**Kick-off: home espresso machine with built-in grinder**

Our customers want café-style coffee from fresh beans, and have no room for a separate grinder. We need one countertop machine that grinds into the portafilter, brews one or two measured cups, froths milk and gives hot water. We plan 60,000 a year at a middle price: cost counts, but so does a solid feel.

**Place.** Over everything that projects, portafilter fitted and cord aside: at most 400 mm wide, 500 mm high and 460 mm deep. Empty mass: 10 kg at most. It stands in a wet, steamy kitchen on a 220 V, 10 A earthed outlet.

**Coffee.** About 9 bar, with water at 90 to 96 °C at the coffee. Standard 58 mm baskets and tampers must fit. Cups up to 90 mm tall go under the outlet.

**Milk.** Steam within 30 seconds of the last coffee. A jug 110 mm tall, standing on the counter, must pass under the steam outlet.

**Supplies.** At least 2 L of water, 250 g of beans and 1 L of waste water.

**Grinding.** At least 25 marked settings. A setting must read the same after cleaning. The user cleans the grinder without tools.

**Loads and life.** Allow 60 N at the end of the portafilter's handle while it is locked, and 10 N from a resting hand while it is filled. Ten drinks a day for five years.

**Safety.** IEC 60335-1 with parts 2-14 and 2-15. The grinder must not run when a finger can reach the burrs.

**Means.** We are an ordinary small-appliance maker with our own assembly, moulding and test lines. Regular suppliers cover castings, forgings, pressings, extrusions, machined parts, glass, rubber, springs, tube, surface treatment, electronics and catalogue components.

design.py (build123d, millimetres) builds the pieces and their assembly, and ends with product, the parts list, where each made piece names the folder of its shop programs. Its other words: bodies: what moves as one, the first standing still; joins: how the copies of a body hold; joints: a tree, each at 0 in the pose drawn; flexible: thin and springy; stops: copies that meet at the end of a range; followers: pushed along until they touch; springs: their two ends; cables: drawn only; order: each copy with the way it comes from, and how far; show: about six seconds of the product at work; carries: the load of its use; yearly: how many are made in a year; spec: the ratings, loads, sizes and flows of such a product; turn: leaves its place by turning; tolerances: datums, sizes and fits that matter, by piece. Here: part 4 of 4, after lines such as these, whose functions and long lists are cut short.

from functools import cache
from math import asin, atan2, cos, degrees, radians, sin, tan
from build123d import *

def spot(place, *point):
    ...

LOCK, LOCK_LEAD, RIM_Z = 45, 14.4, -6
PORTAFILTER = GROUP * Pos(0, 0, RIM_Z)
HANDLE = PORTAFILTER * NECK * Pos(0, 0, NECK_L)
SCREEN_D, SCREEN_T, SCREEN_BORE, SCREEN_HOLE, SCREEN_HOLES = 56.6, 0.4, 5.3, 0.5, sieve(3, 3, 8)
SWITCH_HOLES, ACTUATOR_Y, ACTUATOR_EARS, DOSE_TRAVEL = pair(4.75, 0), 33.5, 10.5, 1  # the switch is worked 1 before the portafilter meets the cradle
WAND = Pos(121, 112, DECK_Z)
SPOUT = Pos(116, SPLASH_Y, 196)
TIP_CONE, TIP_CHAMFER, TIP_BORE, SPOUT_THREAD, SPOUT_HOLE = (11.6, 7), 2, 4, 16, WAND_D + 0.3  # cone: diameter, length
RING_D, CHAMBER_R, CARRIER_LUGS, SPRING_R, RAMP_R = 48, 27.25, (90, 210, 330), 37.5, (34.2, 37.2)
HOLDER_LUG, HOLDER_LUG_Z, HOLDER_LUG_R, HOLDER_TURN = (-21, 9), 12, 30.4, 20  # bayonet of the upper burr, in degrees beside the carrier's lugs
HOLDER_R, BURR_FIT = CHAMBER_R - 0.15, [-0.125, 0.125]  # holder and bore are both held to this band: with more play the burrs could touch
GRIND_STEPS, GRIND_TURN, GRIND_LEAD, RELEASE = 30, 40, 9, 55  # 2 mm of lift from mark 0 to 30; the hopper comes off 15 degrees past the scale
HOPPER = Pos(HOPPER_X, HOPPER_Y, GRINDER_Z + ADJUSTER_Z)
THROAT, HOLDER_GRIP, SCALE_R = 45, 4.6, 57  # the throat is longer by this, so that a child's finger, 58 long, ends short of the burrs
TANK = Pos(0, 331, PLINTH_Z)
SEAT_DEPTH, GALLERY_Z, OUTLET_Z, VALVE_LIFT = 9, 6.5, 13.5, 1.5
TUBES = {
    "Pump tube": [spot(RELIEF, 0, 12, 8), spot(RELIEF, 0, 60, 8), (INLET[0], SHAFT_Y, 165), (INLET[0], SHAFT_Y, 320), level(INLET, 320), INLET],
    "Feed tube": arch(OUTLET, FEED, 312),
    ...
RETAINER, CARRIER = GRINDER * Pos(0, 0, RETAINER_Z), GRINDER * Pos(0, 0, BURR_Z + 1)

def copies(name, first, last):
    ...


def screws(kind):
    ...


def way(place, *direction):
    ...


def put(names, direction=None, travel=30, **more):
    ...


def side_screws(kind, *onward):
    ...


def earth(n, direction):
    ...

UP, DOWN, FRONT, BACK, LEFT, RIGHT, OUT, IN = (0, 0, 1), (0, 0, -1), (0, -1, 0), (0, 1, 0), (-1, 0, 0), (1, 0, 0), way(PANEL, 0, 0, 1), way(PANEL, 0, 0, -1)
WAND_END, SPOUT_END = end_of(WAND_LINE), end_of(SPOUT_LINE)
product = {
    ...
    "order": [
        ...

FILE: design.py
        {"group": "head", "steps": [
            put("Deck"), put("@wand", DOWN), *[put(f"Ball seat-{n}", path=[[0, y, 0], [0, 0, 30]]) for n, y in ((1, -5.5), (2, 5.5))], put("@swivel", UP), put(screws("swivel"), UP),
            put("Group body", UP), put(copies("Trim ring", 1, 2), DOWN), put(copies("Group spacer", 1, 3), DOWN), put("Group collar", DOWN), put(copies("Group screw", 1, 3), UP),
            put("Group heater", UP), put(copies("Block screw", 5, 6), UP),
            put("Group gasket", DOWN), put("Shower screen", DOWN), put("Screen screw", DOWN), put(copies("Straight fitting", 1, 3), UP), *earth(4, UP),
            put("@cradle", DOWN, 70), put(screws("cradle"), UP), put("@valves", UP), put(screws("manifold"), UP, 80),
            put(copies("Heater rail", 1, 2), UP), put(screws("rail"), UP), put("@heater", UP), put(screws("block"), UP),
            put(["Gear motor", "Motor shaft"], UP, 100), put(screws("motor"), UP), put("@housing", UP, 130), put(copies("Motor screw", 1, 4), UP, 50),
            put("Paddle wheel", UP, 50), put("Burr shim", UP, 50), put("Cone burr", UP, 50), put("Lock nut", UP), put(copies("Carrier spring", 1, 3), UP, 40), put("Burr carrier", UP, 40),
            put("Adjusting ring", UP), put("@retainer", UP), put(screws("retainer"), UP)]},
        put("@head", path=[[0, -5.6, 0], [0, 0, 280]]), *side_screws("deck"),
        {"group": "keys", "steps": [put("Key board"), *[put([f"Key switch-{n}", f"Key switch head-{n}"], OUT) for n in (1, 2, 3, 4)], put(copies("Lamp", 1, 2), OUT), put(copies("Button", 1, 4), OUT)]},
        {"group": "panel", "steps": [put("Bezel"), put(copies("Fascia tape", 1, 2), OUT), put("Fascia", OUT), put("Badge", OUT), put(["Gauge case", "Gauge dial", "Gauge pointer", "Gauge window"], IN, 50), put("@keys", IN, 50), put(copies("Board screw", 1, 6), IN), *earth(5, IN)]},
        put("@panel", OUT, 60), *side_screws("bezel", [0, 14, 0], [0, 0, 100]),
        *[put(name, in_place="threaded") for name in [*TUBES, "Drain hose"]], put("Hose tie-9", in_place="tied"),
        put("Top cover", path=[[0, 6, 0], [0, 0, 40]]),
        {"group": "rear", "steps": [put("Rear cover"), put("Control board", FRONT), put(copies("Board screw", 7, 12), FRONT)]},
        put("@rear", path=[[0, 45, 0], [0, 0, 30], [0, 60, 0]]), *side_screws("rear"), put(screws("top"), BACK), put("Mains plug", BACK),
        put("@ring burr", UP, 60, turn={"at": spot(CARRIER, 0, 0), "axis": UP, "angle": -HOLDER_TURN}),
        {"group": "hopper", "steps": [put("Hopper"), put("Bean gate", UP, 110), put("Gate spring", UP, 110), put("Finger guard", UP, 110)]},
        put("@hopper", UP, 30 + THROAT, turn={"at": spot(HOPPER, 0, 0), "axis": UP, "angle": RELEASE}), put("Hopper lid", UP),  # the adjusting ring turns with the hopper
        {"group": "tank", "steps": [put("Tank"), put("Poppet spring", DOWN), put("Poppet", DOWN), put("Valve washer", UP, 250), put("Tank lid", UP)]},
        put("@tank", UP, 270),
        {"group": "tray", "steps": [put("Drip tray"), put("Float", UP, 50), put("Grille", UP)]},
        put("@tray", FRONT, 190),
        {"group": "portafilter", "steps": [put("Portafilter body"), put("Rest disc", DOWN), put("Twin spout", DOWN), put("Hollow screw", UP, 50), put("Handle", way(HANDLE, 0, 0, 1)),
                                           put("Handle bolt", way(HANDLE, 0, 0, 1), 110), put("Handle cap", way(HANDLE, 0, 0, 1)), put("Basket spring", in_place="opened"), put("Basket", UP)]},
        put("@portafilter", path=[[0, 0, -LOCK * LOCK_LEAD / 360], [0, 0, -25], [0, -160, 0]], lead=LOCK_LEAD, at=spot(PORTAFILTER, 0, 0)),
    ],
    "show": [
        {"move": {"power key": 0.3}, "seconds": 0.2}, {"light": True, "move": {"power key": 0}, "seconds": 0.2},
        {"move": {"grind": -24}, "seconds": 0.8}, {"move": {"actuator": DOSE_TRAVEL}, "seconds": 0.2}, {"move": {"cone": 720}, "seconds": 1, "steady": True},
        {"move": {"actuator": 0, "portafilter": -LOCK}, "seconds": 0.7}, {"move": {"portafilter": 0}, "seconds": 0.7},
        {"move": {"one cup key": 0.3, "brew": VALVE_LIFT}, "seconds": 0.2}, {"move": {"one cup key": 0, "pointer": 113}, "seconds": 1},
        {"move": {"brew": 0, "pointer": 0, "wand.turn": 70, "wand.tilt": -25}, "seconds": 0.8}, {"move": {"knob": 30, "steam": VALVE_LIFT}, "seconds": 0.5},
    ],
    "tolerances": {
        "Burr holder": {"features": [{"at": [HOLDER_R - 0.05, 0, 7], "size": BURR_FIT}]},
        "Burr housing": {"features": [{"at": [CHAMBER_R - 0.05, 0, 18], "size": BURR_FIT}]},
    },
    "carries": [{"on": ["Grille-1"], "newtons": 15}, {"on": ["Top cover-1"], "newtons": 15}],
    "spec": {
        "size": [None, None, 489], "volts": 220, "watts": 1700, "hot": {"Heating element-1": 160, "Group heater-1": 100},
        "work": [{"drive": "grind", "by": "hand", "out": "carrier", "travel": 2.4}],
        "loads": [{"joint": "portafilter", "newtons": 60}, {"joint": "cone", "newton_metres": 2}, {"in": "Heater tube-1", "bar": 15}, {"in": "Manifold-1", "bar": 15}],
        "flows": [
            {"of": "water", "bar": 9, "in": spot(TANK, 0, 0, 20), "out": spot(PORTAFILTER, 0, 0, -12), "open": {"brew": VALVE_LIFT}, "shut": {"brew": 0}, "bore": SCREEN_HOLE},
            *[{"of": "water", "bar": 3, "in": spot(TANK, 0, 0, 20), "out": spot(tip, 0, 0, TIP_BORE), "open": {valve: VALVE_LIFT}, "shut": {valve: 0}, "bore": 0.8}
              for valve, tip in (("steam", WAND * WAND_END), ("water", SPOUT * SPOUT_END))],
        ],
    },
}
